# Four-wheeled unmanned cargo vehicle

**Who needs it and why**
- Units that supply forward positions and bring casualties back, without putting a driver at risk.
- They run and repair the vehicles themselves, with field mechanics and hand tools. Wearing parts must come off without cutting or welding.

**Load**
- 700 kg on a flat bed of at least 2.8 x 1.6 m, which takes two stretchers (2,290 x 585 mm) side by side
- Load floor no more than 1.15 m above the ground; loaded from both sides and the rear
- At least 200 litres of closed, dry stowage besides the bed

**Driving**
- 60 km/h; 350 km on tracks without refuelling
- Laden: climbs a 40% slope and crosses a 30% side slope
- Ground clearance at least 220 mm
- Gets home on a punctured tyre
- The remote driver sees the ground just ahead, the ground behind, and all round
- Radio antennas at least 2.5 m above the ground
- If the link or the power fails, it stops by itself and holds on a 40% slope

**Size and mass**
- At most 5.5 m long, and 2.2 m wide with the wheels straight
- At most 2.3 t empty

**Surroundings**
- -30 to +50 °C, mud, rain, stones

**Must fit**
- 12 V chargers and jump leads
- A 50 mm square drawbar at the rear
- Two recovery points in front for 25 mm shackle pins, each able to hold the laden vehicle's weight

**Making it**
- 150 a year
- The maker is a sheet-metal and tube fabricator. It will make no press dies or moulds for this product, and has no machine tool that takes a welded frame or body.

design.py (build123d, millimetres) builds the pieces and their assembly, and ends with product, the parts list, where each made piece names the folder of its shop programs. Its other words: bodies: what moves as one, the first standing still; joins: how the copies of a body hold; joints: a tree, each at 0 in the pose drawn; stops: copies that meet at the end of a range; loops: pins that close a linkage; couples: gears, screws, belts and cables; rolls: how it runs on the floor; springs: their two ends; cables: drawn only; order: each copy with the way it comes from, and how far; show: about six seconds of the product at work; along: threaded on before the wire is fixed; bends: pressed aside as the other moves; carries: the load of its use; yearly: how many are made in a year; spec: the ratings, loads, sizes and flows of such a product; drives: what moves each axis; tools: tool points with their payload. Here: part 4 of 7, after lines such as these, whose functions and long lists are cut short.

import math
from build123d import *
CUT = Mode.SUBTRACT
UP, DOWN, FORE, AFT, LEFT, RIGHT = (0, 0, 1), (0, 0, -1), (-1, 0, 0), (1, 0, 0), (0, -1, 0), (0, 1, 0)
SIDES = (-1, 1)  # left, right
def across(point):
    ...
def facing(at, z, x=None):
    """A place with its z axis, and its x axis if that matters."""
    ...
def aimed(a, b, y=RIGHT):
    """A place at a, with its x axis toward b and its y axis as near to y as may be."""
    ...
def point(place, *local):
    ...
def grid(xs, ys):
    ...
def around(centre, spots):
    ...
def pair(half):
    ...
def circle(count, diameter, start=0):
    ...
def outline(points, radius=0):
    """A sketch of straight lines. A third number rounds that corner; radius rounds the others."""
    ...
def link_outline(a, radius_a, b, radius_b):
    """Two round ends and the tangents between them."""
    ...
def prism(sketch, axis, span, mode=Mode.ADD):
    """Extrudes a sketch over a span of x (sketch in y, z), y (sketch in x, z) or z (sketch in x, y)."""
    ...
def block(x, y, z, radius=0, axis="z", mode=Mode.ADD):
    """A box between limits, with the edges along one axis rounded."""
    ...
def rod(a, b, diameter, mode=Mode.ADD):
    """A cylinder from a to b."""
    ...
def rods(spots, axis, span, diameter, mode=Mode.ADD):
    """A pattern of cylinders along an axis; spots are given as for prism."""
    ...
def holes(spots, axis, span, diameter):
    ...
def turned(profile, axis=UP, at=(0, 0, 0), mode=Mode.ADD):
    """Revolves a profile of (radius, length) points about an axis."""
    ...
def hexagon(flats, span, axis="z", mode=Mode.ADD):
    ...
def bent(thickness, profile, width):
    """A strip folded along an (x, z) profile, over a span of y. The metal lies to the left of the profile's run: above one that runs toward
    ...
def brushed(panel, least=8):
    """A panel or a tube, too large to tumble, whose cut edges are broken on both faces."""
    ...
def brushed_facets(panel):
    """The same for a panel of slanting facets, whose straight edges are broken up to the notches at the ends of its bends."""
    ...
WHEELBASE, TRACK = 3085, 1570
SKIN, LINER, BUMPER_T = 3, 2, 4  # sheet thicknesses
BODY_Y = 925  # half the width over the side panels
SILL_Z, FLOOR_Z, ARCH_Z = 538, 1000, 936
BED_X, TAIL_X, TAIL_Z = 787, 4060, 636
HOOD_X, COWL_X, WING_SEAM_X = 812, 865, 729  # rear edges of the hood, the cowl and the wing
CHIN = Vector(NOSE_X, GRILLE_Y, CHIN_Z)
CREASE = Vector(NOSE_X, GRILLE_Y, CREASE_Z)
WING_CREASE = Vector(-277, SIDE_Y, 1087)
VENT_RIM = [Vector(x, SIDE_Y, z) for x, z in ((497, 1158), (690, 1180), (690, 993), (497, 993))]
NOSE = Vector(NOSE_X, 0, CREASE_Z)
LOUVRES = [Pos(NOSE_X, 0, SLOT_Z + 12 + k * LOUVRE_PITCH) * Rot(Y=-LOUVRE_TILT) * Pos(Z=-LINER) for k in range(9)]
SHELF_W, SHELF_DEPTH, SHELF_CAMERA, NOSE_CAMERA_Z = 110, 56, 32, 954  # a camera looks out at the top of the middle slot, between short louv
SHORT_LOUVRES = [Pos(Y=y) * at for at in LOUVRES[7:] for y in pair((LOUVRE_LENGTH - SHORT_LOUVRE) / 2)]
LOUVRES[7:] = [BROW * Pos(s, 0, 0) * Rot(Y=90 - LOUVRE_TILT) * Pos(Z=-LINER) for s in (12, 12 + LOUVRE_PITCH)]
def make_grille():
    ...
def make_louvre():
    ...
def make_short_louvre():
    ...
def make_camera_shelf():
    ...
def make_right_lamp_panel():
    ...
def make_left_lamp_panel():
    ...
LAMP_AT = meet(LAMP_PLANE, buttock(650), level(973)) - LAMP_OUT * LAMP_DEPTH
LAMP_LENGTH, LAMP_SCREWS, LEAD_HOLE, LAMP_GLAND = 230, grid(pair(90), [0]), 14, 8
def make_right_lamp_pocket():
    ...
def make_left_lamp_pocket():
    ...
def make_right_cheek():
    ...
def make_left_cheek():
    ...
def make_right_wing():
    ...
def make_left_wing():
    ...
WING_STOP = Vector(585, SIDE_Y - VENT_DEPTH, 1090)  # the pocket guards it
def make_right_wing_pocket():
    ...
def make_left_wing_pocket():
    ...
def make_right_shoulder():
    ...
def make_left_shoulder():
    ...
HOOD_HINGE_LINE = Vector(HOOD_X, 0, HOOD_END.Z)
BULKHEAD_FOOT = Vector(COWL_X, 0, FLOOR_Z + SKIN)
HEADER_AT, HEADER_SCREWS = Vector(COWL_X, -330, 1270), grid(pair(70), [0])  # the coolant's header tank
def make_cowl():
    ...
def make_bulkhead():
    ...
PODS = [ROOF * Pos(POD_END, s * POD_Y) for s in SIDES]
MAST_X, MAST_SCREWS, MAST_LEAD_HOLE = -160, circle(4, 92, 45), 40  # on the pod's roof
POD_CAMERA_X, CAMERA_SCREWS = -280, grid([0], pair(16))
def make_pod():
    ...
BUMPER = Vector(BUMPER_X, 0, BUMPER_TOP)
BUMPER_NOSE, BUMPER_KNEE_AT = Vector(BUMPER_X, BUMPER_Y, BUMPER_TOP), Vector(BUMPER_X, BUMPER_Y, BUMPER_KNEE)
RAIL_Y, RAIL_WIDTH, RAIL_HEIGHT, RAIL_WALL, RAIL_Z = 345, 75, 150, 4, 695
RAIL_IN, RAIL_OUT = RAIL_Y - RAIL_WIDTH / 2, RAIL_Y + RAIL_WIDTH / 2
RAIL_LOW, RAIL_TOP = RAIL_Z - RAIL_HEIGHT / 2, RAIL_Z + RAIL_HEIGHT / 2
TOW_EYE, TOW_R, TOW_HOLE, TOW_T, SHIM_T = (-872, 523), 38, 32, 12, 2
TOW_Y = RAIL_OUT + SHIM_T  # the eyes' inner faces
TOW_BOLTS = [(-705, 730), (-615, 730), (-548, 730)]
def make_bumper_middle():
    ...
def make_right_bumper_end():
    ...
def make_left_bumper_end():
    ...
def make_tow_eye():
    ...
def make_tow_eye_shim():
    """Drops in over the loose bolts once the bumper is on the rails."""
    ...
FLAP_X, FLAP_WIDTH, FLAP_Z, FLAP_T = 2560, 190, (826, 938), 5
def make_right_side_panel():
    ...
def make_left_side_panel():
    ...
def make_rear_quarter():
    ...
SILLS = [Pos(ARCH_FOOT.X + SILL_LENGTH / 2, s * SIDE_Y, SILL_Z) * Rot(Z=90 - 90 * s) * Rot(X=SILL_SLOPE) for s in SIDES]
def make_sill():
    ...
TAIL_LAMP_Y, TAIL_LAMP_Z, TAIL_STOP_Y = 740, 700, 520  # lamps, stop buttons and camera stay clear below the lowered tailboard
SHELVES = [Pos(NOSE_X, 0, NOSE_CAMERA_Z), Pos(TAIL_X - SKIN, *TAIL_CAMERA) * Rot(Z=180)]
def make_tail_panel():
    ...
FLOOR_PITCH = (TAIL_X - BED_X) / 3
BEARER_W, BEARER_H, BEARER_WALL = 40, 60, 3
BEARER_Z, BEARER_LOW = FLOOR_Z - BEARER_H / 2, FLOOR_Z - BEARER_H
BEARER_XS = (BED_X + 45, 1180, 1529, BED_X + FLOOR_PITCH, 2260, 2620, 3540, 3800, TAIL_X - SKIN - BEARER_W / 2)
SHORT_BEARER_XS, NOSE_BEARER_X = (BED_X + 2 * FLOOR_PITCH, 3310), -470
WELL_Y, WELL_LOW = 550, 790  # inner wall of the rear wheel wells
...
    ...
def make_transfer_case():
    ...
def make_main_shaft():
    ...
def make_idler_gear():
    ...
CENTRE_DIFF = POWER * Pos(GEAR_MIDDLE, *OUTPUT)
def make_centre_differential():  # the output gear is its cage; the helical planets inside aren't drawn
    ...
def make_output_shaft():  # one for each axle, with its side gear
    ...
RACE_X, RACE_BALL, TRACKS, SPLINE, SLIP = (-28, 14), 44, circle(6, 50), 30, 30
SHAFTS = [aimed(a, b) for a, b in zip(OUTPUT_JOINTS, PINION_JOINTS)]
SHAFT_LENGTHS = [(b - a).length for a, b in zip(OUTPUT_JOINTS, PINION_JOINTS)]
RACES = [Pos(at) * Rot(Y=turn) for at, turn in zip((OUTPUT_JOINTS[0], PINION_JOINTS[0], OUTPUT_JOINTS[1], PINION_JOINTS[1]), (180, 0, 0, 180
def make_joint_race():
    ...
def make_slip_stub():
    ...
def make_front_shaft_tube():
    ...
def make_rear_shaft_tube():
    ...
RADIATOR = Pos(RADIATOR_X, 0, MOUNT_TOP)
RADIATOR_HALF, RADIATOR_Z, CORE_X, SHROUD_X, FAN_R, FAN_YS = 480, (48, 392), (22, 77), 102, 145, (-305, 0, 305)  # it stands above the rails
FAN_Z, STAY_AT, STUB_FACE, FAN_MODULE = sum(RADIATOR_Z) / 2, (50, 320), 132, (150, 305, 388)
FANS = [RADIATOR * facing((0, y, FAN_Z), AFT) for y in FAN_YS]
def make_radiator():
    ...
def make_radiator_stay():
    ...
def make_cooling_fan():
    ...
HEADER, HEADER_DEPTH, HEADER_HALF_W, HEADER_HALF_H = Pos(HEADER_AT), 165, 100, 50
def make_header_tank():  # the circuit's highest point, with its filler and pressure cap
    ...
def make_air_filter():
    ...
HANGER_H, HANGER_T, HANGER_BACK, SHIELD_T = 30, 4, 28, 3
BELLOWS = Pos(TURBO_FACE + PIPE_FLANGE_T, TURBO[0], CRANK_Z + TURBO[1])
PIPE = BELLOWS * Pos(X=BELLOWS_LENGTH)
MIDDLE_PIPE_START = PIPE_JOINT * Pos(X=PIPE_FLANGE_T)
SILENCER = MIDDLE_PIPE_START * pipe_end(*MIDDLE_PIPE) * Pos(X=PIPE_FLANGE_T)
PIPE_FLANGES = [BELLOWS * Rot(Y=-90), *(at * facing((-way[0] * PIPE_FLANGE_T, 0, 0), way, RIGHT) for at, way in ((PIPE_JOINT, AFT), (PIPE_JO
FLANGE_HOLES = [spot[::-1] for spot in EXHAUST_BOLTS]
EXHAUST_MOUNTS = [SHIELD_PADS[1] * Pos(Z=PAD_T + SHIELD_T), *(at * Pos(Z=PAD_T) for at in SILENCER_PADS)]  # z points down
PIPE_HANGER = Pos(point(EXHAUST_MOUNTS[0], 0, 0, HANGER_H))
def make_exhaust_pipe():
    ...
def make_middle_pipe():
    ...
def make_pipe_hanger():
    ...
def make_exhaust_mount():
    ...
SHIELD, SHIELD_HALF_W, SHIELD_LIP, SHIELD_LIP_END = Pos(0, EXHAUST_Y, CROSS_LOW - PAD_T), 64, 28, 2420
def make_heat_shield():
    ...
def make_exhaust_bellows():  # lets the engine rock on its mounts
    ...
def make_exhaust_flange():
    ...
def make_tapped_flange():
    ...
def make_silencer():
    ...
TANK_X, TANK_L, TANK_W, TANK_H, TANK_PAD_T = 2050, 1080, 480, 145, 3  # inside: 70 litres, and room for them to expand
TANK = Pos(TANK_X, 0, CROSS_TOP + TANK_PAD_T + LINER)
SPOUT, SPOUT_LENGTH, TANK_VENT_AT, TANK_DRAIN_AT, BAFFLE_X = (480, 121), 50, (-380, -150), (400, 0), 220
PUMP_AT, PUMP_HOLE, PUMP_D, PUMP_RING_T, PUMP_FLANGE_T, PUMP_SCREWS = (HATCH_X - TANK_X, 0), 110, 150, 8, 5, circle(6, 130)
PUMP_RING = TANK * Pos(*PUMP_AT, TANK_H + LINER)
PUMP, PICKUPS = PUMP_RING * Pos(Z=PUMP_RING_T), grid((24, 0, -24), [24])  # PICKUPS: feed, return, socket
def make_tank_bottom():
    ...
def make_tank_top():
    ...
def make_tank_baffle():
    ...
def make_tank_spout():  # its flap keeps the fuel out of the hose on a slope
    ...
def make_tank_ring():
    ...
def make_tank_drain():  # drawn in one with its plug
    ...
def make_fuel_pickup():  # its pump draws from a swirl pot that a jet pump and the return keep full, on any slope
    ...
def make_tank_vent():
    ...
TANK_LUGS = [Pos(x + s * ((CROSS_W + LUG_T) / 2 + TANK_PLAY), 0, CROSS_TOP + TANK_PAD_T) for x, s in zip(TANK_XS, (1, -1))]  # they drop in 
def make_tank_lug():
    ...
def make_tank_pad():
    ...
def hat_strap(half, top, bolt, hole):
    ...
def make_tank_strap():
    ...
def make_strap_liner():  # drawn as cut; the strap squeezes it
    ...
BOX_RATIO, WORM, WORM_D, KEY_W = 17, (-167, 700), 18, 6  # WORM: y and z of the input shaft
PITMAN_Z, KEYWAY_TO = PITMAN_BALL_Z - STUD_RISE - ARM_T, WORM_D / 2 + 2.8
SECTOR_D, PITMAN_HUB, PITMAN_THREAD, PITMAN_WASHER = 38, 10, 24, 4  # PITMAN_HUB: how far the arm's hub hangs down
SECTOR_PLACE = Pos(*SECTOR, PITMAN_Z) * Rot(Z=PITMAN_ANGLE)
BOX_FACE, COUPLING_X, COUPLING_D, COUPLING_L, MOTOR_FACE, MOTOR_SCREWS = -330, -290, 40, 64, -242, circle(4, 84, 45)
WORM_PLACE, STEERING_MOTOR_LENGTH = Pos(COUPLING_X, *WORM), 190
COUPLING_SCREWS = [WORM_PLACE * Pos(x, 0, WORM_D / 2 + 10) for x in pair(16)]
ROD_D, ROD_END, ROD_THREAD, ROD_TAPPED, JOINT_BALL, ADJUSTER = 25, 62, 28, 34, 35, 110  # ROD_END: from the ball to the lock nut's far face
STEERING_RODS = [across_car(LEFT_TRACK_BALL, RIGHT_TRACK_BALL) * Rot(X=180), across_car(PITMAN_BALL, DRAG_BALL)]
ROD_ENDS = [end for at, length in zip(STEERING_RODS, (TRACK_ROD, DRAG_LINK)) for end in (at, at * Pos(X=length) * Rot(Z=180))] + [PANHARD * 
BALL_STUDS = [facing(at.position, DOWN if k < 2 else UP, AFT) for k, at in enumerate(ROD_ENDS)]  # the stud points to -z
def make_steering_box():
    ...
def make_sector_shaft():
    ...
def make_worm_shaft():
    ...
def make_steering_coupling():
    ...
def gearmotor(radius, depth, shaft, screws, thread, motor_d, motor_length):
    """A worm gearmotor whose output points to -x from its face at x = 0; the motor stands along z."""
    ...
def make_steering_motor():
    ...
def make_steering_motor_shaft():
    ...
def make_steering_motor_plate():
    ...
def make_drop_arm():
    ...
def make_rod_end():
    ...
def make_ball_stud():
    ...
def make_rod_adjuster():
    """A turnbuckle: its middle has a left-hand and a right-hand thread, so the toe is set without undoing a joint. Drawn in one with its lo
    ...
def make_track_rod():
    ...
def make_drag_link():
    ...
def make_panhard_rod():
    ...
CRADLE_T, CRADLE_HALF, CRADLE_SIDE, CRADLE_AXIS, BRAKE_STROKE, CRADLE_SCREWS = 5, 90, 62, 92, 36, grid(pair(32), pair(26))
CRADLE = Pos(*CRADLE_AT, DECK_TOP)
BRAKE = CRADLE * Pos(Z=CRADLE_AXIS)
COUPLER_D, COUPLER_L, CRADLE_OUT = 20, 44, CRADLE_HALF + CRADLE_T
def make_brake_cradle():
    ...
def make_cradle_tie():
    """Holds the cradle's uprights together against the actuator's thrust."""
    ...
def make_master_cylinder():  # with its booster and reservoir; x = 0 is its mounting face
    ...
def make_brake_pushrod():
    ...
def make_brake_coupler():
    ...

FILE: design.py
def actuator_bore(stroke):
    turned([(0, 0), (10.05, 0), (10.05, 30), (16.05, 30), (16.05, 50 + stroke), (0, 50 + stroke)], AFT, mode=CUT)


def actuator_rod(tip, out):
    """From its tip to its nut, which lies out mm short of the front stop."""
    turned([(0, tip), (10, tip), (10, 30 + out), (16, 30 + out), (16, 50 + out), (0, 50 + out)], AFT)


def make_brake_actuator():
    with BuildPart() as part:
        block((0, 18), pair(42), pair(36), 8, "x")
        block((18, 180), pair(28), pair(28), 8, "x")
        block((180, 225), pair(34), (-34, 100), 20, "x")  # belt case
        rods([(0, 66)], "x", (55, 180), 62)
        rods([(0, 66)], "x", (225, 237), 22)
        actuator_bore(BRAKE_STROKE)
        holes(CRADLE_SCREWS, "x", (0, 16), 8)
    return part.part


def make_brake_actuator_rod():
    shoulder = COUPLER_L / 2 - CRADLE_OUT
    with BuildPart() as part:
        actuator_rod(shoulder, BRAKE_STROKE)
        rods([(0, 0)], "x", (shoulder - 18, shoulder), 10)
    return part.part


# ---------------------------------------------------------------- Gear selector: worm gearmotor, crank, rod and lever, drawn in Park
LEVER, LEVER_ANGLE, CRANK, CRANK_ANGLE, CRANK_AT, CRANK_SWING = 80, 112.5, 35, 165, (1060, 860), 126
SELECTOR_T, SELECTOR_ROD_T, SELECTOR_HUB, SELECTOR_SCREWS = SELECTOR_Y[1] - SELECTOR_Y[0], 6, 16, circle(3, 56, 90)
SELECTOR_BORE, SELECTOR_PLATE_T, ROD_BUSH_D = 12, 6, 12
LEVER_PLACE, CRANK_PLACE = (Pos(x, SELECTOR_Y[0], z) * Rot(Y=-angle) for (x, z), angle in ((SELECTOR_AT, LEVER_ANGLE), (CRANK_AT, CRANK_ANGLE)))
SELECTOR_PINS = [point(LEVER_PLACE, LEVER, 0, 0), point(CRANK_PLACE, CRANK, 0, 0)]
SELECTOR_ROD = (SELECTOR_PINS[1] - SELECTOR_PINS[0]).length
SELECTOR_MOTOR = Pos(CRANK_AT[0], RAIL_IN, CRANK_AT[1]) * Rot(Y=-90) * Rot(Z=90)
CROSS_PINS = [at * Pos(Y=SELECTOR_T / 2) for at in (LEVER_PLACE, CRANK_PLACE)]


def selector_arm(length):
    with BuildPart() as part:
        prism(link_outline((0, 0), SELECTOR_HUB, (length, 0), 11), "y", (0, SELECTOR_T))
        holes([(0, 0)], "y", (0, SELECTOR_T), SELECTOR_BORE)
        holes([(length, 0)], "y", (0, SELECTOR_T), 6)
        holes([(0, SELECTOR_T / 2)], "z", pair(SELECTOR_HUB + 1), CROSS_PIN_D)
    return part.part


def make_selector_lever():
    return selector_arm(LEVER)


def make_selector_crank():
    return selector_arm(CRANK)


def make_selector_rod():
    span = (-SELECTOR_ROD_T - 1, -1)
    with BuildPart() as part:
        prism(link_outline((0, 0), 12, (SELECTOR_ROD, 0), 12), "y", span)
        holes([(0, 0), (SELECTOR_ROD, 0)], "y", span, ROD_BUSH_D)
    return part.part


def make_selector_bush():  # its play lets the gearbox's detent settle
    return washer(8.1, ROD_BUSH_D + 0.04, SELECTOR_ROD_T)


def make_shoulder_screw():  # ISO 7379, 8 x 8, M6
    with BuildPart() as part:
        turned([(0, -11), (3, -11), (3, 0), (4, 0), (4, 8), (6.5, 8), (6.5, 13.5), (0, 13.5)])
        hexagon(4, (10.5, 13.5), mode=CUT)
    return part.part


def make_selector_motor():
    return gearmotor(42, 60, 12, SELECTOR_SCREWS, 6, 56, 110)


def make_selector_motor_shaft():
    face, r = RAIL_IN - SELECTOR_Y[0], SELECTOR_SHAFT_D / 2
    with BuildPart() as part:
        turned([(0, 0), (r, 0), (r, face + 20.05), (12, face + 20.05), (12, face + 35.95), (0, face + 35.95)], RIGHT)
        holes([(0, SELECTOR_T / 2)], "z", pair(SELECTOR_SHAFT_D), CROSS_PIN_D)
    return part.part


def make_selector_motor_plate():
    with BuildPart() as part:
        block((-SELECTOR_PLATE_T, 0), (-46, CRANK_AT[1] - RAIL_Z - 20), pair(46), 12, "x")
        holes([(0, 0)], "x", (-SELECTOR_PLATE_T, 0), 20)
        holes(SELECTOR_SCREWS, "x", (-SELECTOR_PLATE_T, 0), 6.6)
    return part.part


# ---------------------------------------------------------------- Parking brake: a spring actuator pulls two cables through an equaliser whenever its supply is off
TRAY_T, PARK_STROKE, PARK_AXIS, PARK_FACE, PARK_PIN, PARK_CABLE_Y = 6, 50, 40, 3700, -78, 45
TRAY = Pos(TRAY_XS[0] - 40, 0, CROSS_TOP)
PARK = Pos(PARK_FACE, 0, CROSS_TOP + TRAY_T + PARK_AXIS)
PARK_SCREWS, FORK_HALF, EQUALISER_HALF, EQUALISER_SWING = grid((30, 180), pair(20)), 11, 15, 9
ABUTMENTS = [TRAY * facing((-TRAY_T, y, TRAY_T + PARK_AXIS), AFT) for y in pair(PARK_CABLE_Y)]


def make_parking_brake_tray():
    with BuildPart() as part:
        bent(TRAY_T, [(TRAY_XS[1] - TRAY_XS[0] + 70, TRAY_T), (0, TRAY_T), (0, PARK_AXIS + 30)], pair(75))
        holes(around((PARK_FACE - TRAY.position.X, 0), PARK_SCREWS), "z", (0, TRAY_T), 9)
        holes(grid(pair(PARK_CABLE_Y), [TRAY_T + PARK_AXIS]), "x", (-TRAY_T, 0), 12.5)
    return part.part


def make_parking_actuator():
    with BuildPart() as part:
        block((0, 210), pair(32), (-PARK_AXIS, 28), 8, "x")
        block((210, 260), pair(38), (-PARK_AXIS, 100), 20, "x")  # gear case
        rods([(0, 64)], "x", (90, 210), 64)
        rods([(235, 0)], "z", (100, 112), 22)
        actuator_bore(PARK_STROKE)
        holes(PARK_SCREWS, "z", (-PARK_AXIS, 16 - PARK_AXIS), 8)
    return part.part


def make_parking_actuator_rod():
    with BuildPart() as part:
        actuator_rod(PARK_PIN + 20, 0)
        block((PARK_PIN - 12, PARK_PIN + 27), pair(FORK_HALF), pair(FORK_HALF))
        block((PARK_PIN - 12, PARK_PIN + EQUALISER_HALF + 2), pair(FORK_HALF), pair(CLEVIS_T / 2 + 0.3), mode=CUT)
        holes([(PARK_PIN, 0)], "z", pair(FORK_HALF), 10.2)
    return part.part


def make_equaliser():
    with BuildPart() as part:
        block(pair(EQUALISER_HALF), pair(PARK_CABLE_Y + 15), pair(CLEVIS_T / 2), 10)
        holes([(0, 0)], "z", pair(CLEVIS_T), 10.2)
        holes(grid([0], pair(PARK_CABLE_Y)), "z", pair(CLEVIS_T), 8.5)  # for the cables' forks
    return part.part


def make_cable_abutment():
    with BuildPart() as part:
        hexagon(19, (-12, 0))
        rods([(0, 0)], "z", (0, 18), 12)
        holes([(0, 0)], "z", (-12, 18), 8.2)
    return part.part


BATTERY_TRAYS = [Pos(x, BATTERY_Y, DECK_TOP) for x in BATTERY_XS]
POLES, POLE_D, POLE_HEIGHT = grid(pair(105), [-55]), 26, 22  # plus, minus
MAT_T, MAT_SQUEEZE = 15, 4
BATTERY_LOW = LINER + MAT_T - MAT_SQUEEZE
BATTERY_TOP = BATTERY_LOW + BATTERY[2]
ISOLATOR, MAIN_FUSE = Pos(*ISOLATOR_AT, DECK_TOP), Pos(*MAIN_FUSE_AT, DECK_TOP)
BOBBIN_H, RACK_T = 20, 3
RACK = LOCKERS[2] * Pos(0, RACK_Y, BOBBIN_H + RACK_T)
SOCKET_H = 12
# On the rack: where each unit stands, its size, and its sockets
RACK_UNITS = {
    "fuse box": ((-225, -60), (120, 130, 50), grid((-40, 0, 40), (-45, -15, 15, 45))[:11]),
    "contactor": ((-110, -85), (70, 70, 70), [(0, -20), (0, 20), (22, 0)]),
    "motor driver": ((45, -75), (200, 100, 45), [(-80, -25), (-80, 25), (-30, -25), (10, -25), (50, -25), (85, -25), (0, 25), (50, 25)]),
    "computer": ((-150, 80), (240, 110, 60), [(-95, -25), (-60, -25), (-25, -25), (10, -25), (45, -25), (95, -25), (95, 25), (-95, 25), (70, 5), (27, 25), (58, 30), (-60, 25)]),
    "radio": ((85, 80), (150, 110, 45), [(-50, 25), (10, -25), (50, -25)]),
}
CONTROL_AT, CONTROL_SIZE, CONTROL_WALL, LID_T = (232, 20), (110, 150, 45), 3, 4
CONTROL = RACK * Pos(*CONTROL_AT)
PCB_SIZE, PCB_T, PCB_Z, PCB_SCREWS = (84, 120), 1.6, 10, grid(pair(37), pair(55))
PCB_PLUGS = grid(pair(26), (-36, 0, 36))  # J1 to J6, each under its gland
CONTROL_LID_SCREWS, CONTROL_FEET = grid(pair(49), pair(69)), grid([0], pair(60))
CABLE_ENTRIES = [LOCKERS[2] * facing((x, -LOCKER_DEPTH - LINER / 2, z), RIGHT) for x, z in LOOM_PORTS]
GROMMETS = [Pos(x, y, DECK_Z + SKIN / 2) for x, y in DECK_PORTS]
STOP_BUTTONS = [facing(WING_STOP, RIGHT, AFT), *(facing((TAIL_X, y, TAIL_LAMP_Z), AFT) for y in pair(TAIL_STOP_Y))]
CONTACT_BLOCKS = [at * Pos(Z=-sheet) for at, sheet in zip(STOP_BUTTONS, (LINER, SKIN, SKIN))]


def unit_feet(name):
    return grid(pair(RACK_UNITS[name][1][0] / 2 - 12), [0])


def make_battery():
    with BuildPart() as part:
        block(pair(BATTERY[0] / 2), pair(BATTERY[1] / 2), (0, BATTERY[2]), 8)
        rods(POLES, "z", (BATTERY[2], BATTERY[2] + POLE_HEIGHT), POLE_D)
    return part.part


def make_battery_tray():
    half = BATTERY[0] / 2 + 0.3
    with BuildPart() as part:
        bent(LINER, [(half, 30), (half, LINER), (-half, LINER), (-half, 30)], pair(BATTERY[1] / 2 - 10))
    return part.part


def make_battery_mat():  # drawn as cut; the strap squeezes it under the battery
    with BuildPart() as part:
        block(pair(BATTERY[0] / 2 - 5), pair(BATTERY[1] / 2 - 12), (0, MAT_T), 5)
    return part.part


def make_battery_strap():
    return hat_strap(BATTERY[1] / 2 + SKIN, BATTERY_TOP, BATTERY_BOLT_Y, 9)


def make_battery_isolator():
    with BuildPart() as part:
        block(pair(38), pair(32), (0, 50), 8)
        rods(grid(pair(20), [0]), "z", (50, 50 + SOCKET_H), 26)
        holes(ISOLATOR_SCREWS, "z", (0, 15), 6)
    return part.part


FUSE_IN, FUSE_OUT = (-35, 0, 68), (62, 0, 42)


def make_main_fuse():
    with BuildPart() as part:
        block(pair(55), pair(25), (0, 56), 6)
        rod((*FUSE_IN[:2], 50), FUSE_IN, 16)
        rod((50, *FUSE_OUT[1:]), FUSE_OUT, 16)
        holes(ISOLATOR_SCREWS, "z", (0, 15), 6)
    return part.part


def rack_unit(name, fins=0):
    _, (length, width, height), sockets = RACK_UNITS[name]
    with BuildPart() as part:
        block(pair(length / 2), pair(width / 2), (0, height), 6)
        chamfer(part.edges().group_by(Axis.Z)[-1], 2)
        if fins:
            with Locations((0, 0, height / 2)):
                with GridLocations(length / (fins + 1), width, fins, 2):
                    Box(6, 12, height, mode=CUT)
        rods(sockets, "z", (height, height + SOCKET_H), 16)
        holes(unit_feet(name), "z", (0, 12), 5)
    return part.part


def make_fuse_box():
    return rack_unit("fuse box")


def make_drive_contactor():
    return rack_unit("contactor")


def make_motor_driver():
    return rack_unit("motor driver", 12)


def make_vehicle_computer():
    return rack_unit("computer", 15)


def make_radio():
    return rack_unit("radio", 9)


def make_rack_plate():
    with BuildPart() as part:
        block(pair(315), pair(140), (-RACK_T, 0), 10)
        holes(RACK_FEET, "z", (-RACK_T, 0), 6.6)
        holes([spot for name, unit in RACK_UNITS.items() for spot in around(unit[0], unit_feet(name))] + around(CONTROL_AT, CONTROL_FEET), "z", (-RACK_T, 0), 5.5)
    return part.part


def make_rack_bobbin():
    with BuildPart() as part:
        turned([(3, 0), (12.5, 0), (12.5, BOBBIN_H), (3, BOBBIN_H), (3, BOBBIN_H - 9), (0, BOBBIN_H - 9), (0, 9), (3, 9)])
    return part.part


def make_control_box():
    length, width, height = CONTROL_SIZE
    with BuildPart() as part:
        block(pair(length / 2), pair(width / 2), (0, height), 6)
        block(pair(length / 2 - CONTROL_WALL), pair(width / 2 - CONTROL_WALL), (CONTROL_WALL, height), 3, mode=CUT)
        rods(CONTROL_LID_SCREWS, "z", (0, height), 10)
        rods(PCB_SCREWS, "z", (0, PCB_Z), 7)
        rods(CONTROL_FEET, "z", (0, PCB_Z - 3), 12)
        holes(CONTROL_LID_SCREWS, "z", (height - 12, height), 4)
        holes(PCB_SCREWS, "z", (2, PCB_Z), 3)
        holes(CONTROL_FEET, "z", (0, 6), 5)
    return part.part


def make_control_box_lid():
    with BuildPart() as part:
        block(pair(CONTROL_SIZE[0] / 2), pair(CONTROL_SIZE[1] / 2), (0, LID_T), 6)
        holes(CONTROL_LID_SCREWS, "z", (0, LID_T), 4.5)
        holes(PCB_PLUGS, "z", (0, LID_T), 16)
    return part.part


def make_cable_gland():
    with BuildPart() as part:
        turned([(4.5, -8), (8, -8), (8, 0), (7.6, 0), (7.6, 7), (10.5, 7), (10.5, 19), (7.6, 25), (4.5, 25)])
        hexagon(19, (0, 3.5))
        holes([(0, 0)], "z", (0, 3.5), 9)
    return part.part


def make_safety_board():
    with BuildPart() as part:
        block(pair(PCB_SIZE[0] / 2), pair(PCB_SIZE[1] / 2), (0, PCB_T))
        holes(PCB_SCREWS, "z", (0, PCB_T), 3.2)
    return part.part


def grommet_for(hole, bore, sheet, lip):
    r, groove = hole / 2, sheet / 2
    with BuildPart() as part:
        turned([(bore / 2, -5), (r + lip, -5), (r + lip, -groove), (r, -groove), (r, groove), (r + lip, groove), (r + lip, 5), (bore / 2, 5)])
    return part.part


def make_grommet():
    return grommet_for(PORT_D, PORT_D - 10, SKIN, 2)


def make_hood_grommet():
    return grommet_for(MAST_LEAD_HOLE, MAST_LEAD_HOLE - 10, SKIN, 2)


def make_cable_entry():  # each cable pierces its membrane, which seals round it
    with BuildPart() as part:
        add(grommet_for(PORT_D, PORT_D - 10, LINER, 2))
        rods([(0, 0)], "z", pair(1), PORT_D - 8)
    return part.part


def make_drain_valve():
    with BuildPart() as part:
        add(grommet_for(DRAIN_HOLE, 5, LINER, 1))
        turned([(0, -5), (6, -5), (2, -16), (0, -16)])
    return part.part


# Clips carry the looms and the brake pipes; these run along each clip's x
TAIL_LOOM_Y, PIPE_Y, HOOD_LOOM_Z, DRIVE_LOOM_Z, LAMP_LOOM_Y, STEERING_LOOM_Y = 290, -340, 1183, 1066, 713, -380
CLIP_ROOM = (40, 20)
RAIL_CLIPS = [Pos(x, PIPE_Y, RAIL_TOP) for x in range(400, 2700, 440)]
BODY_CLIPS = [facing((x, TAIL_LOOM_Y, BEARER_LOW), DOWN, AFT) for x in (*BEARER_XS[3:8], *SHORT_BEARER_XS)]
BODY_CLIPS += [facing((COWL_X, y, z), FORE, RIGHT) for z, ys in ((HOOD_LOOM_Z, (440, 160, -40)), (DRIVE_LOOM_Z, (260, 30, -200))) for y in ys]
BODY_CLIPS += [Pos(x, y, DECK_TOP) for y, xs in ((STEERING_LOOM_Y, (560, 250, -50)), (LAMP_LOOM_Y, (450, 50, -200))) for x in xs]
BODY_CLIPS += [facing((NOSE_BEARER_X + BEARER_W / 2, y, BEARER_Z - 5), AFT, LEFT) for y in pair(RAIL_IN)]
UNION, HOSE_UNIONS = 24, [Pos(x + 215, s * (RAIL_Y + 20), RAIL_TOP) for x in AXLE_XS for s in SIDES]


def make_cable_clip():
    half, height = CLIP_ROOM[0] / 2, CLIP_ROOM[1]
    with BuildPart() as part:
        prism(outline([(-half, 0), (-half, height, 1), (half, height, 1), (half, 4), (half + 2, 4), (half + 2, height + 2, 3), (-half - 2, height + 2, 3), (-half - 2, 2, 1), (-half - 14, 2), (-half - 14, 0)]), "x", pair(12))
    return part.part


def make_hose_union():
    with BuildPart() as part:
        block(pair(UNION / 2), pair(UNION / 2), (0, UNION), 3)
    return part.part


def make_light_bar():
    with BuildPart() as part:
        block(pair(LAMP_LENGTH / 2), pair(10), (0, 12), 9.5)
        block(pair(LAMP_LENGTH / 2 - 8), pair(7), (12, 17), 6.5)
        rods([(0, 0)], "z", (-LAMP_GLAND, 0), LEAD_HOLE - 0.4)
        holes(LAMP_SCREWS, "z", (0, 10), 5)
    return part.part


def make_stop_button():
    with BuildPart() as part:
        turned([(0, -16), (11, -16), (11, 0), (15, 0), (15, 14), (20, 14), (20, 24, 6), (0, 28)])
    return part.part


def make_stop_contact_block():
    with BuildPart() as part:
        block(pair(18), pair(20), (-50, 0), 4)
        holes([(0, 0)], "z", (-16, 0), 22)
    return part.part


# ---------------------------------------------------------------- Standard fasteners (a screw's shank points to -z from the face that bears)
FLATS = {6: 10, 8: 13, 10: 16, 12: 18, 16: 24, 24: 36}
BOLT_HEAD = {8: 5.3, 10: 6.4, 12: 7.5, 16: 10}
NUT_HEIGHT = {8: (6.8, 9.2), 10: (8.4, 11.4), 12: (10.8, 14.4), 16: (14.8, 19.6), 24: (20.2, 27)}
SOCKET_KEY = {3: 2.5, 4: 3, 5: 4, 6: 5, 8: 6}
CAP_HEAD = {3: 5.5, 4: 7, 5: 8.5, 6: 10, 8: 13}


def shank(d, length):
    turned([(0, 0), (d / 2, 0), (d / 2, 0.5 - length), (d / 2 - 0.5, -length), (0, -length)])


def hex_bolt(d, length):  # ISO 4017
    with BuildPart() as part:
        hexagon(FLATS[d], (0, BOLT_HEAD[d]))
        shank(d, length)
    return part.part


def cap_screw(d, length):  # ISO 4762
    with BuildPart() as part:
        rods([(0, 0)], "z", (0, d), CAP_HEAD[d])
        hexagon(SOCKET_KEY[d], (0.45 * d, d), mode=CUT)
        shank(d, length)
    return part.part


def button_screw(d, length):  # ISO 7380
    with BuildPart() as part:
        turned([(0, 0), (0.9 * d, 0), (0.9 * d, 0.1 * d), (0.7 * d, 0.4 * d), (0.42 * d, 0.55 * d), (0, 0.55 * d)])
        hexagon(SOCKET_KEY[d] * 0.8, (0.2 * d, d), mode=CUT)
        shank(d, length)
    return part.part


def make_tongue_screw():  # ISO 7380-2 M5 x 10: its collar covers the tongue's square hole
    collar, head = (11.8, 1), (8.8, 2.75)  # across, high
    with BuildPart() as part:
        rods(MIDDLE, "z", (0, collar[1]), collar[0])
        turned([(0, 0), (head[0] / 2, 0), (head[0] / 2, head[1], 1.7), (0, head[1])])
        hexagon(3, (collar[1], head[1]), mode=CUT)
        shank(5, 10)
    return part.part


def set_screw(d, length):  # ISO 4026
    with BuildPart() as part:
        shank(d, length)
        hexagon(d / 2, (-d / 2, 0), mode=CUT)
    return part.part


def tapping_screw():  # 2.9 x 9.5
    with BuildPart() as part:
        turned([(0, 2.4), (1.8, 2.4), (2.75, 1.3), (2.75, 0), (1.45, 0), (1.45, -7.2), (0.3, -9.5), (0, -9.5)])
    return part.part


def nut(d, height=None):  # with its nylon ring; with a height, a plain one
    with BuildPart() as part:
        hexagon(FLATS[d], (0, height or NUT_HEIGHT[d][0]))
        if not height:
            turned([(0, NUT_HEIGHT[d][0]), (0.47 * FLATS[d], NUT_HEIGHT[d][0]), (0.4 * FLATS[d], NUT_HEIGHT[d][1]), (0, NUT_HEIGHT[d][1])])
        Hole(d / 2)
    return part.part


def washer(bore, diameter, thickness):
    with BuildPart() as part:
        turned([(bore / 2, 0), (diameter / 2, 0), (diameter / 2, thickness), (bore / 2, thickness)])
    return part.part


def spring_pin(d, length):  # ISO 8752
    with BuildPart() as part:
        turned([(0.3 * d, -length / 2), (d / 2 - 0.3, -length / 2), (d / 2, 0.8 - length / 2), (d / 2, length / 2 - 0.8), (d / 2 - 0.3, length / 2), (0.3 * d, length / 2)])
    return part.part


def retaining_clip(groove, outside, thickness):  # DIN 6799
    with BuildPart() as part:
        turned([(groove / 2, 0), (outside / 2, 0), (outside / 2, thickness), (groove / 2, thickness)])
        block((0, outside), pair(0.43 * groove), (0, thickness), mode=CUT)
    return part.part


def make_hinge_clip():
    return retaining_clip(CLIP_D, 12, 0.7)

def make_hood_hinge_clip():
    return retaining_clip(HOOD_CLIP_D, 20, 1.2)


# ---------------------------------------------------------------- Where the fasteners stand
def above(places, spots, z):
    """Heads that bear on a face at height z of each place."""
    return [at * Pos(x, y, z) for at in places for x, y in spots]


def beneath(places, spots, z):
    return [at * Rot(X=180) for at in above(places, spots, z)]


def on_face(at, x, spots, way):
    """Heads that bear on a face at x of a place and look along way."""
    return [at * facing((x, y, z), way) for y, z in spots]


def through_bolts(places, grip):
    """Bolts, and the nuts that face them, each side of the places."""
    return above(places, MIDDLE, grip / 2), beneath(places, MIDDLE, -grip / 2)


MIDDLE, WASHER_T = [(0, 0)], 2
BUSHES = [at * Rot(X=90) for at in EYES]
FORKS = [facing(at.position, LEFT if at.position.Y <= 0 else RIGHT) for at in EYES[:-1]] + [facing(PANHARD_PIVOT, FORE)]
LINK_BOLTS, LINK_NUTS = through_bolts([at * Rot(X=180 * (k in (4, 6, 8, 10, 13))) for k, at in enumerate(FORKS)], RAIL_WIDTH + 2 * CLEVIS_T)  # from the other side where a damper or the steering box is in the way
DAMPER_BOLTS, DAMPER_NUTS = through_bolts(DAMPER_BUSHES, DAMPER_FORK + 2 * CLEVIS_T)
TOW_EYE_BOLTS, TOW_EYE_NUTS = through_bolts([facing((x, s * (RAIL_IN + TOW_Y + TOW_T) / 2, z), (0, s, 0)) for s in SIDES for x, z in TOW_BOLTS], TOW_Y + TOW_T - RAIL_IN)
MOUNTS = BODY_MOUNTS + INNER_MOUNTS
PAD_WASHERS = above(SKID_PADS + FRONT_SKID_PADS, MIDDLE, PAD_T + SKID_T) + above(SHIELD_PADS[:1] + STRAP_PADS, MIDDLE, PAD_T + SKIN)
PAD_WASHERS += above(EXHAUST_MOUNTS, MIDDLE, HANGER_H + HANGER_T)
BAR_WASHERS = above(BAR_PADS, MIDDLE, PAD_T + BAR_FOOT_T)
EXHAUST_SCREWS = beneath([PIPE_FLANGES[k] for k in (0, 1, 3)], FLANGE_HOLES, 0)
RACE_BOLTS = [place for at in RACES for place in on_face(at, RACE_X[1], FLANGE_BOLTS, AFT)]
BOX_BOLTS = [facing((x, -RAIL_OUT, z), LEFT) for x, z in STEERING_BOLTS]
STEERING_MOTOR = Pos(MOTOR_FACE, *WORM)
STAY_SCREWS = [RADIATOR * facing((STAY_AT[0], s * (RADIATOR_HALF + SKIN), STAY_AT[1]), (0, s, 0)) for s in SIDES]
CYLINDER, ACTUATOR = (BRAKE * Pos(X=x) for x in pair(CRADLE_OUT))
AIR_FILTER = Pos(*AIR_BOX_AT, DECK_TOP)
STRAP_SPOTS = grid([0], pair(BATTERY_BOLT_Y))
UNITS = [RACK * Pos(*unit[0]) for unit in RACK_UNITS.values()]
UNIT_SCREWS = [place for at, name in zip(UNITS, RACK_UNITS) for place in beneath([at], unit_feet(name), -RACK_T)]
CONTROL_LID = CONTROL * Pos(Z=CONTROL_SIZE[2])
CAMERAS = [*(at * Pos(X=POD_CAMERA_X) for at in PODS), HEAD * Pos(HEAD_CAMERA_X, 0, HEAD_WALL), *(at * Pos(X=SHELF_CAMERA) for at in SHELVES)]
HINGE_SETS = [*DOOR_HINGES, FLAP_HINGES, *BOARD_HINGES]
HINGES = [hinge for hinge_set in HINGE_SETS for hinge in hinge_set]


if __name__ == "__main__":
    louvre, pod, hinge_pin, hinge_leaf, hinge_clip = brushed(make_louvre()), brushed(make_pod()), make_hinge_pin(), make_hinge_leaf(), make_hinge_clip()
    long_bearer, floor_plate, body_foot, board_post = brushed(make_bearer()), brushed(make_floor_plate()), make_body_foot(), make_board_post()
    crossmember, crush_sleeve, tapped_pad, mount_bracket, rubber_mount = make_crossmember(), make_crush_sleeve(), make_tapped_pad(), make_mount_bracket(), make_rubber_mount()
    hanger_plate, tower_plate, link_eye, link_bush, link_ball, damper_bush = brushed(make_hanger_plate()), make_tower_plate(), make_link_eye(), make_link_bush(), make_link_ball(), make_damper_bush()
    tyre, rim, hub, bearing, grommet, gland = make_tyre(), make_rim(), make_wheel_hub(), make_taper_roller_bearing(), make_grommet(), make_cable_gland()
    m16x120, m12x90, m12x80, m10x55, m10x35, m10x20, m10x16 = (hex_bolt(*size) for size in ((16, 120), (12, 90), (12, 80), (10, 55), (10, 35), (10, 20), (10, 16)))
    m8x20, m8x16, m6x16, m5x12, m5x8, m4x12, m3x8 = (cap_screw(*size) for size in ((8, 20), (8, 16), (6, 16), (5, 12), (5, 8), (4, 12), (3, 8)))
    deck_screw, m6x10, m6x8, m5x10, m4x10, m4x8 = (button_screw(*size) for size in ((6, 16), (6, 10), (6, 8), (5, 10), (4, 10), (4, 8)))
    m16_nut, m12_nut, m8_nut, wheel_nut, pad_washer, cable_clip, tongue_screw = nut(16), nut(12), nut(8), make_wheel_nut(), washer(10.5, 20, WASHER_T), make_cable_clip(), make_tongue_screw()
    assembly = Compound(children=[
        Pos(RAIL_MIDDLE, -RAIL_Y, RAIL_Z) * brushed(make_left_rail()),  # Left rail-1
        Pos(RAIL_MIDDLE, RAIL_Y, RAIL_Z) * brushed(make_right_rail()),  # Right rail-1
        *[Pos(x, 0, CROSS_Z) * Rot(Z=90) * crossmember for x in CROSS_XS],  # Crossmember
        *[at * crush_sleeve for at in CRUSH_SLEEVES],  # Crush sleeve
        *[at * make_tow_sleeve() for at in TOW_SLEEVES],  # Tow sleeve
        *[at * hanger_plate for at in HANGER_PLATES],  # Hanger plate
        *[at * make_hanger_web() for at in HANGER_WEBS],  # Hanger web
        *[at * make_hanger_tie() for at in HANGER_TIES],  # Hanger tie
        *[at * tower_plate for at in TOWER_PLATES],  # Tower plate
        *[Pos(PANHARD_PIVOT) * Pos(X=x) * make_panhard_plate() for x in pair((RAIL_WIDTH + CLEVIS_T) / 2)],  # Panhard plate
        *[at * make_stop_outrigger() for at in OUTRIGGERS],  # Stop outrigger
        *[at * tapped_pad for at in PADS],  # Tapped pad
        *[at * Pos(Y=-MOUNT_OUT) * Rot(Y=180) * mount_bracket for at in MOUNTS],  # Mount bracket
        Pos(TRAY_XS[1] + 25, 0, CROSS_LOW - HITCH / 2) * make_hitch_receiver(),  # Hitch receiver-1
        STEERING_MOTOR * make_steering_motor_plate(),  # Steering motor plate-1
        SELECTOR_MOTOR * make_selector_motor_plate(),  # Selector motor plate-1
        TRAY * brushed(make_parking_brake_tray()),  # Parking brake tray-1
        *[at * rubber_mount for at in MOUNTS],  # Rubber mount
        *[at * make_rebound_cushion() for at in MOUNTS],  # Rebound cushion
        *[at * m12x80 for at in beneath(MOUNTS, MIDDLE, -ANGLE_T - REBOUND_H)],  # Mount bolt
        *[at * m12_nut for at in above(BODY_MOUNTS, MIDDLE, MOUNT_H + FOOT_WALL)],  # Mount nut
        *[Pos(x, 0, SKID_LOW) * Rot(Z=90) * brushed(make_belly_skid()) for x in SKID_XS],  # Belly skid
        FRONT_SKID * brushed(make_front_skid()),  # Front skid-1
        *[FRONT_SKID * Pos(Y=y) * make_skid_cheek() for y in pair(RAIL_Y)],  # Skid cheek
        *[at * pad_washer for at in PAD_WASHERS + BAR_WASHERS],  # Pad washer
        *[at * Pos(Z=WASHER_T) * m10x16 for at in PAD_WASHERS],  # Pad bolt
        *[at * Pos(Z=WASHER_T) * m10x20 for at in BAR_WASHERS],  # Bar bolt

        *[at * link_eye for at in BUSHES],  # Link eye
        *[at * link_bush for at in BUSHES],  # Link bush
        *[at * link_ball for at in FORKS],  # Link ball
        *[at * make_wishbone_leg() for at in WISHBONE_LEGS],  # Wishbone leg
        WISHBONE * Pos(X=LINK - EYE_NOSE) * make_apex_plate(),  # Apex plate-1
        *[at * make_link_tube() for at in LINKS],  # Link tube
        PANHARD * make_panhard_rod(),  # Panhard rod-1
        *[at * m16x120 for at in LINK_BOLTS],  # Link bolt
        *[at * m16_nut for at in LINK_NUTS],  # Link nut
        *[at * make_damper_tube() for at in DAMPERS],  # Damper tube
        *[at * make_damper_rod() for at in DAMPERS],  # Damper rod
        *[at * damper_bush for at in DAMPER_BUSHES],  # Damper bush
        *[at * make_coil_spring() for at in COIL_SPRINGS[:2]],  # Coil spring
        *[at * make_rear_coil_spring() for at in COIL_SPRINGS[2:]],  # Rear coil spring
        *[at * Pos(Z=PERCH + SPRING_LENGTH) * make_spring_seat() for at in DAMPERS],  # Spring seat
        *[at * m12x90 for at in DAMPER_BOLTS],  # Damper bolt
        *[at * m12_nut for at in DAMPER_NUTS],  # Damper nut
        *[at * Pos(Z=PAD_T) * make_bump_stop() for at in BUMP_PADS],  # Bump stop
        *[at * make_anti_roll_bar() for at in BARS],  # Anti-roll bar
        *[at * make_anti_roll_bar_arm() for at in BARS],  # Anti-roll bar arm
        *[at * Pos(Y=y) * make_bar_bearing() for at in BARS for y in pair(RAIL_Y)],  # Bar bearing
        *[at * make_drop_link() for at in DROP_LINKS],  # Drop link
        *[at * make_drop_link_stud() for at in DROP_STUDS],  # Drop link stud
        *[at * m16_nut for at in beneath(DROP_STUDS, MIDDLE, -DROP_STUD_RISE - BAR_ARM_T)],  # Drop link nut

        AXLES[0] * make_front_axle_housing(),  # Front axle housing-1
        AXLES[1] * make_rear_axle_housing(),  # Rear axle housing-1
        KNUCKLES[0] * make_left_knuckle(),  # Left knuckle-1
        KNUCKLES[1] * make_right_knuckle(),  # Right knuckle-1
        *[at * bearing for at in BEARINGS],  # Taper roller bearing
        *[at * hub for at in WHEELS],  # Wheel hub
        *[at * make_brake_disc() for at in WHEELS],  # Brake disc
        *[at * make_brake_caliper() for at in WHEELS],  # Brake caliper
        *[at * make_constant_velocity_joint() for at in WHEELS[:2]],  # Constant velocity joint
        *[at * make_differential() for at in CROWN_WHEELS],  # Differential
        *[at * make_pinion() for at in PINIONS],  # Pinion
        DIFFS[0] * Rot(X=90) * make_long_front_shaft(),  # Long front shaft-1
        DIFFS[0] * Rot(X=-90) * make_short_front_shaft(),  # Short front shaft-1
        DIFFS[1] * Rot(X=90) * make_long_rear_shaft(),  # Long rear shaft-1
        DIFFS[1] * Rot(X=-90) * make_short_rear_shaft(),  # Short rear shaft-1
        *[at * tyre for at in WHEELS],  # Tyre
        *[at * rim for at in WHEELS],  # Rim
        *[at * make_run_flat_ring() for at in WHEELS],  # Run-flat ring
        *[at * wheel_nut for at in above(WHEELS, WHEEL_STUDS, WHEEL_SEAT)],  # Wheel nut

        POWER * make_engine(),  # Engine-1
        POWER * make_crankshaft(),  # Crankshaft-1
        POWER * make_gearbox(),  # Gearbox-1
        LEVER_PLACE * Pos(Y=-SELECTOR_Y[0]) * make_selector_shaft(),  # Selector shaft-1
        POWER * make_transfer_case(),  # Transfer case-1
        POWER * make_main_shaft(),  # Main shaft-1
        POWER * Pos(0, *IDLER) * make_idler_gear(),  # Idler gear-1
        CENTRE_DIFF * make_centre_differential(),  # Centre differential-1
        *[CENTRE_DIFF * Rot(Y=turn) * make_output_shaft() for turn in (0, 180)],  # Output shaft
        *[at * make_joint_race() for at in RACES],  # Joint race
        *[at * make_slip_stub() for at in SHAFTS],  # Slip stub
        SHAFTS[0] * Pos(X=SHAFT_LENGTHS[0]) * make_front_shaft_tube(),  # Front shaft tube-1
        SHAFTS[1] * Pos(X=SHAFT_LENGTHS[1]) * make_rear_shaft_tube(),  # Rear shaft tube-1
        *[at * m10x55 for at in RACE_BOLTS],  # Flange bolt
        RADIATOR * make_radiator(),  # Radiator-1
        *[at * make_cooling_fan() for at in FANS],  # Cooling fan
        *[RADIATOR * Pos(STAY_AT[0], y, STAY_AT[1]) * make_radiator_stay() for y in pair(RADIATOR_HALF + SKIN / 2)],  # Radiator stay
        *[at * m8x16 for at in STAY_SCREWS],  # Stay screw
        HEADER * make_header_tank(),  # Header tank-1
        *[at * deck_screw for at in on_face(HEADER, SKIN, HEADER_SCREWS, AFT)],  # Header tank screw
        AIR_FILTER * make_air_filter(),  # Air filter-1
        *[at * deck_screw for at in beneath([AIR_FILTER], AIR_BOX_SCREWS, -SKIN) + beneath([ISOLATOR, MAIN_FUSE], ISOLATOR_SCREWS, -SKIN)],  # Deck screw
        BELLOWS * make_exhaust_bellows(),  # Exhaust bellows-1
        PIPE * make_exhaust_pipe(),  # Exhaust pipe-1
        MIDDLE_PIPE_START * make_middle_pipe(),  # Middle pipe-1
        PIPE_HANGER * make_pipe_hanger(),  # Pipe hanger-1
        *[PIPE_FLANGES[k] * make_exhaust_flange() for k in (0, 1, 3)],  # Exhaust flange
        PIPE_FLANGES[2] * make_tapped_flange(),  # Tapped flange-1
        *[at * washer(10.7, 16.6, WASHER_T) for at in EXHAUST_SCREWS],  # Exhaust washer
        *[at * Pos(Z=WASHER_T) * m10x20 for at in EXHAUST_SCREWS],  # Exhaust bolt
        SILENCER * make_silencer(),  # Silencer-1
        *[at * make_exhaust_mount() for at in EXHAUST_MOUNTS],  # Exhaust mount
        SHIELD * brushed(make_heat_shield()),  # Heat shield-1
        TANK * brushed(make_tank_bottom()),  # Tank bottom-1
        TANK * brushed(make_tank_top()),  # Tank top-1
        *[TANK * Pos(X=x) * make_tank_baffle() for x in pair(BAFFLE_X)],  # Tank baffle
        TANK * facing((SPOUT[0], -TANK_W / 2 - LINER, SPOUT[1]), LEFT) * make_tank_spout(),  # Tank spout-1
        PUMP_RING * make_tank_ring(),  # Tank ring-1
        PUMP * make_fuel_pickup(),  # Fuel pickup-1
        *[at * m5x12 for at in above([PUMP], PUMP_SCREWS, PUMP_FLANGE_T)],  # Pickup screw
        TANK * Pos(*TANK_DRAIN_AT, -LINER) * make_tank_drain(),  # Tank drain-1
        TANK * Pos(*TANK_VENT_AT, TANK_H + LINER) * make_tank_vent(),  # Tank vent-1
        *[at * make_tank_lug() for at in TANK_LUGS],  # Tank lug
        *[Pos(x, 0, CROSS_TOP) * make_tank_pad() for x in (*TANK_XS, HANGER_TIES[1].position.X)],  # Tank pad
        *[Pos(x, 0, CROSS_TOP + PAD_T) * Rot(Z=90) * brushed(make_tank_strap()) for x in TANK_XS],  # Tank strap
        *[Pos(x, 0, PUMP_RING.position.Z) * make_strap_liner() for x in TANK_XS],  # Strap liner

        Pos(*SECTOR, PITMAN_Z) * make_steering_box(),  # Steering box-1
        SECTOR_PLACE * make_sector_shaft(),  # Sector shaft-1
        WORM_PLACE * make_worm_shaft(),  # Worm shaft-1
        *[at * m12x90 for at in BOX_BOLTS],  # Steering box bolt
        WORM_PLACE * make_steering_coupling(),  # Steering coupling-1
        *[at * set_screw(6, 10) for at in COUPLING_SCREWS],  # Set screw
        STEERING_MOTOR * make_steering_motor(),  # Steering motor-1
        WORM_PLACE * make_steering_motor_shaft(),  # Steering motor shaft-1
        *[at * m8x20 for at in on_face(STEERING_MOTOR, -CLEVIS_T, MOTOR_SCREWS, FORE)],  # Steering motor screw
        SECTOR_PLACE * make_drop_arm(),  # Drop arm-1
        SECTOR_PLACE * Pos(Z=-PITMAN_HUB) * Rot(X=180) * washer(25, 44, PITMAN_WASHER),  # Drop arm washer-1
        SECTOR_PLACE * Pos(Z=-PITMAN_HUB - PITMAN_WASHER) * Rot(X=180) * nut(PITMAN_THREAD),  # Drop arm nut-1
        STEERING_RODS[0] * make_track_rod(),  # Track rod-1
        STEERING_RODS[1] * make_drag_link(),  # Drag link-1
        *[at * make_rod_end() for at in ROD_ENDS],  # Rod end
        *[at * make_ball_stud() for at in BALL_STUDS],  # Ball stud
        *[at * Pos(X=ROD_END) * make_rod_adjuster() for at in STEERING_RODS],  # Rod adjuster
        *[at * Pos(X=ROD_END) * Rot(Y=-90) * nut(16, 8) for at in ROD_ENDS],  # Rod lock nut
        *[at * m16_nut for at in beneath(BALL_STUDS, MIDDLE, -STUD_RISE - ARM_T)],  # Ball stud nut
        CRADLE * make_brake_cradle(),  # Brake cradle-1
        *[BRAKE * Pos(Y=y) * make_cradle_tie() for y in pair(CRADLE_SIDE + CRADLE_T / 2)],  # Cradle tie
        *[at * m8x20 for at in above([CRADLE], CRADLE_BOLTS, CRADLE_T) + above(BATTERY_TRAYS, STRAP_SPOTS, SKIN)],  # Deck bolt
        *[at * m8_nut for at in beneath([CRADLE], CRADLE_BOLTS, -SKIN) + beneath(BATTERY_TRAYS, STRAP_SPOTS, -SKIN)],  # Deck nut
        CYLINDER * make_master_cylinder(),  # Master cylinder-1
        CYLINDER * make_brake_pushrod(),  # Brake pushrod-1
        BRAKE * Rot(Y=90) * make_brake_coupler(),  # Brake coupler-1
        BRAKE * facing((-COUPLER_L / 2, 0, 0), FORE) * nut(10, 5),  # Pushrod lock nut-1
        ACTUATOR * make_brake_actuator(),  # Brake actuator-1
        ACTUATOR * make_brake_actuator_rod(),  # Brake actuator rod-1
        *[at * m8x16 for at in on_face(BRAKE, -CRADLE_HALF, CRADLE_SCREWS, AFT) + on_face(BRAKE, CRADLE_HALF, CRADLE_SCREWS, FORE)],  # Brake screw

        SELECTOR_MOTOR * make_selector_motor(),  # Selector motor-1
        CRANK_PLACE * make_selector_motor_shaft(),  # Selector motor shaft-1
        *[at * m6x16 for at in on_face(SELECTOR_MOTOR, -SELECTOR_PLATE_T, SELECTOR_SCREWS, FORE)],  # Selector motor screw
        LEVER_PLACE * make_selector_lever(),  # Selector lever-1
        CRANK_PLACE * make_selector_crank(),  # Selector crank-1
        *[at * spring_pin(CROSS_PIN_D, 2 * SELECTOR_HUB) for at in CROSS_PINS],  # Cross pin
        aimed(*SELECTOR_PINS) * make_selector_rod(),  # Selector rod-1
        *[facing(at, LEFT) * Pos(Z=1) * make_selector_bush() for at in SELECTOR_PINS],  # Selector bush
        *[facing(at, LEFT) * make_shoulder_screw() for at in SELECTOR_PINS],  # Shoulder screw
        *[at * make_cable_abutment() for at in ABUTMENTS],  # Cable abutment
        *[at * Pos(Z=TRAY_T) * nut(12, 6) for at in ABUTMENTS],  # Abutment nut
        PARK * make_parking_actuator(),  # Parking actuator-1
        PARK * make_parking_actuator_rod(),  # Parking actuator rod-1
        *[at * m8x20 for at in beneath([PARK], PARK_SCREWS, -PARK_AXIS - TRAY_T)],  # Parking actuator screw
        PARK * Pos(X=PARK_PIN) * make_equaliser(),  # Equaliser-1
        PARK * Pos(PARK_PIN, 0, FORK_HALF) * m10x35,  # Equaliser bolt-1
        PARK * facing((PARK_PIN, 0, -FORK_HALF), DOWN) * nut(10),  # Equaliser nut-1
        *[at * make_hose_union() for at in HOSE_UNIONS],  # Hose union

        Pos(BUMPER) * brushed(make_bumper_middle()),  # Bumper middle-1
        Pos(across(BUMPER_NOSE)) * brushed_facets(make_left_bumper_end()),  # Left bumper end-1
        Pos(BUMPER_NOSE) * brushed_facets(make_right_bumper_end()),  # Right bumper end-1
        *[Pos(TOW_EYE[0], y, TOW_EYE[1]) * brushed(make_tow_eye(), least=TOW_T + 1) for y in (-TOW_Y - TOW_T, TOW_Y)],  # Tow eye
        *[Pos(TOW_BOLTS[0][0], y, TOW_BOLTS[0][1]) * make_tow_eye_shim() for y in pair(RAIL_OUT + SHIM_T / 2)],  # Tow eye shim
        *[at * m16x120 for at in TOW_EYE_BOLTS],  # Tow eye bolt
        *[at * m16_nut for at in TOW_EYE_NUTS],  # Tow eye nut

        *[Pos(x, 0, BEARER_Z) * Rot(Z=90) * long_bearer for x in BEARER_XS],  # Bearer
        *[Pos(x, 0, BEARER_Z) * Rot(Z=90) * brushed(make_short_bearer()) for x in SHORT_BEARER_XS],  # Short bearer
        *[Pos(sum(WELL_BEARER_ENDS) / 2, y, BEARER_Z) * brushed(make_well_bearer()) for y in pair(WELL_BEARER_Y)],  # Well bearer
        Pos(NOSE_BEARER_X, 0, BEARER_Z) * Rot(Z=90) * make_nose_bearer(),  # Nose bearer-1
        *[at * Pos(Z=MOUNT_H + FOOT_H / 2) * body_foot for at in BODY_MOUNTS],  # Body foot
        *[Pos(at.position) * Pos(-FOOT_LENGTH / 2, 0, MOUNT_H + FOOT_H / 2) * make_foot_web() for at in BODY_MOUNTS],  # Foot web
        *[Pos(BED_X + k * FLOOR_PITCH, 0, FLOOR_Z) * floor_plate for k in (0, 2)],  # Floor plate
        Pos(BED_X + FLOOR_PITCH, 0, FLOOR_Z) * brushed(make_middle_floor_plate()),  # Middle floor plate-1
        HATCH_PLACE * make_hatch_frame(),  # Hatch frame-1
        HATCH_PLACE * brushed(make_floor_hatch()),  # Floor hatch-1
        *[at * m6x10 for at in above([HATCH_PLACE], HATCH_SCREWS, SKIN)],  # Hatch screw
        Pos(WING_SEAM_X, SKIN / 2 - BODY_Y, FLOOR_Z) * brushed(make_left_side_panel()),  # Left side panel-1
        Pos(WING_SEAM_X, BODY_Y - SKIN / 2, FLOOR_Z) * brushed(make_right_side_panel()),  # Right side panel-1
        *[Pos(WHEELBASE, y, FLOOR_Z) * brushed(make_rear_quarter()) for y in pair(BODY_Y - SKIN / 2)],  # Rear quarter
        *[at * brushed(make_sill()) for at in SILLS],  # Sill
        Pos(TAIL_X, 0, FLOOR_Z) * brushed(make_tail_panel()),  # Tail panel-1
        *[Pos(WHEELBASE, s * WELL_Y, FLOOR_Z) * Rot(Z=90 - 90 * s) * brushed_facets(make_rear_wheel_well()) for s in SIDES],  # Rear wheel well
        *[at * brushed(make_locker_shell()) for at in LOCKERS],  # Locker shell
        *[LOCKERS[k] * brushed(make_locker_tray()) for k in (0, 1, 3)],  # Locker tray
        LOCKERS[2] * brushed(make_equipment_tray()),  # Equipment tray-1
        LOCKERS[0] * Pos(*DRAIN_AT, -LINER - DRAIN_LENGTH) * make_drain_tube(),  # Drain tube-1
        Pos(BULKHEAD_FOOT) * brushed_facets(make_bulkhead()),  # Bulkhead-1
        Pos(HOOD_HINGE_LINE) * brushed(make_cowl()),  # Cowl-1
        Pos(across(DECK)) * brushed_facets(make_left_deck()),  # Left deck-1
        Pos(DECK) * brushed_facets(make_right_deck()),  # Right deck-1
        *[at * brushed(make_splash_plate()) for at in SPLASH_PLATES],  # Splash plate
        Pos(across(WING_CREASE)) * brushed_facets(make_left_wing()),  # Left wing-1
        Pos(WING_CREASE) * brushed_facets(make_right_wing()),  # Right wing-1
        Pos(across(VENT_RIM[0])) * make_left_wing_pocket(),  # Left wing pocket-1
        Pos(VENT_RIM[0]) * make_right_wing_pocket(),  # Right wing pocket-1
        Pos(across(WING_CREASE)) * brushed(make_left_shoulder()),  # Left shoulder-1
        Pos(WING_CREASE) * brushed(make_right_shoulder()),  # Right shoulder-1
        *[at * brushed(make_hood_ledge()) for at in HOOD_LEDGES],  # Hood ledge
        *[at * make_buffer() for at in BUFFERS],  # Buffer
        Pos(across(CREASE)) * brushed_facets(make_left_lamp_panel()),  # Left lamp panel-1
        Pos(CREASE) * brushed_facets(make_right_lamp_panel()),  # Right lamp panel-1
        Pos(across(LAMP_AT)) * brushed(make_left_lamp_pocket(), least=50),  # Left lamp pocket-1
        Pos(LAMP_AT) * brushed(make_right_lamp_pocket(), least=50),  # Right lamp pocket-1
        Pos(across(CHIN)) * brushed_facets(make_left_cheek()),  # Left cheek-1
        Pos(CHIN) * brushed_facets(make_right_cheek()),  # Right cheek-1
        Pos(NOSE) * brushed(make_grille()),  # Grille-1
        *[at * louvre for at in LOUVRES],  # Louvre
        *[at * brushed(make_short_louvre()) for at in SHORT_LOUVRES],  # Short louvre
        *[at * make_camera_shelf() for at in SHELVES],  # Camera shelf
        *[at * make_rope_hook() for at in ROPE_HOOKS],  # Rope hook
        *[at * make_lashing_ring() for at in LASHING_RINGS],  # Lashing ring
        Pos(FILLER_AT) * make_filler_bracket(),  # Filler bracket-1
        FILLER * make_filler_neck(),  # Filler neck-1
        *[at * m6x10 for at in beneath([FILLER], FILLER_SCREWS, -LINER)],  # Filler screw

        *[pin * hinge_pin for pin, _, _ in HINGES],  # Hinge pin
        *[leaf * hinge_leaf for _, leaf, _ in HINGES],  # Hinge leaf
        *[hinge_set[-1][2] * hinge_clip for hinge_set in HINGE_SETS],  # Hinge clip
        *[pin * make_hood_hinge_pin() for pin, _, _ in HOOD_HINGES],  # Hood hinge pin
        *[leaf * make_hood_hinge_leaf() for _, leaf, _ in HOOD_HINGES],  # Hood hinge leaf
        HOOD_HINGES[-1][2] * make_hood_hinge_clip(),  # Hood hinge clip-1
        *[at * brushed(make_locker_door()) for at in DOORS],  # Locker door
        *[at * make_door_liner() for at in DOORS],  # Door liner
        *[at * make_door_seal() for at in DOORS],  # Door seal
        *[at * make_latch_housing() for at in DOOR_LATCHES],  # Latch housing
        *[at * make_latch_handle() for at in LATCH_SPINDLES[:4]],  # Latch handle
        *[at * make_door_tongue() for at in LATCH_SPINDLES[:4]],  # Door tongue
        FLAP_LATCH * make_flap_tongue(),  # Flap tongue-1
        *[at * tongue_screw for at in beneath(LATCH_SPINDLES, MIDDLE, TONGUE_Z - TONGUE_T)],  # Tongue screw
        *[at * m4x8 for at in beneath(DOOR_LATCHES, LATCH_SCREWS, -LINER)],  # Latch screw
        FLAP * make_fuel_flap(),  # Fuel flap-1
        FLAP_LATCH * make_cam_lock_housing(),  # Cam lock housing-1
        FLAP_LATCH * Pos(Z=-FLAP_T) * Rot(X=180) * make_cam_lock_nut(),  # Cam lock nut-1
        FLAP_LATCH * make_cam_lock_handle(),  # Cam lock handle-1
        *[at * brushed(make_long_board_skin()) for at in BOARD_SKINS[:2]],  # Long board skin
        *[at * brushed(make_short_board_skin()) for at in BOARD_SKINS[2:4]],  # Short board skin
        BOARD_SKINS[4] * brushed(make_tailboard_skin()),  # Tailboard skin-1
        *[at * brushed(make_long_board_rail()) for at in BOARD_RAILS[0] + BOARD_RAILS[1]],  # Long board rail
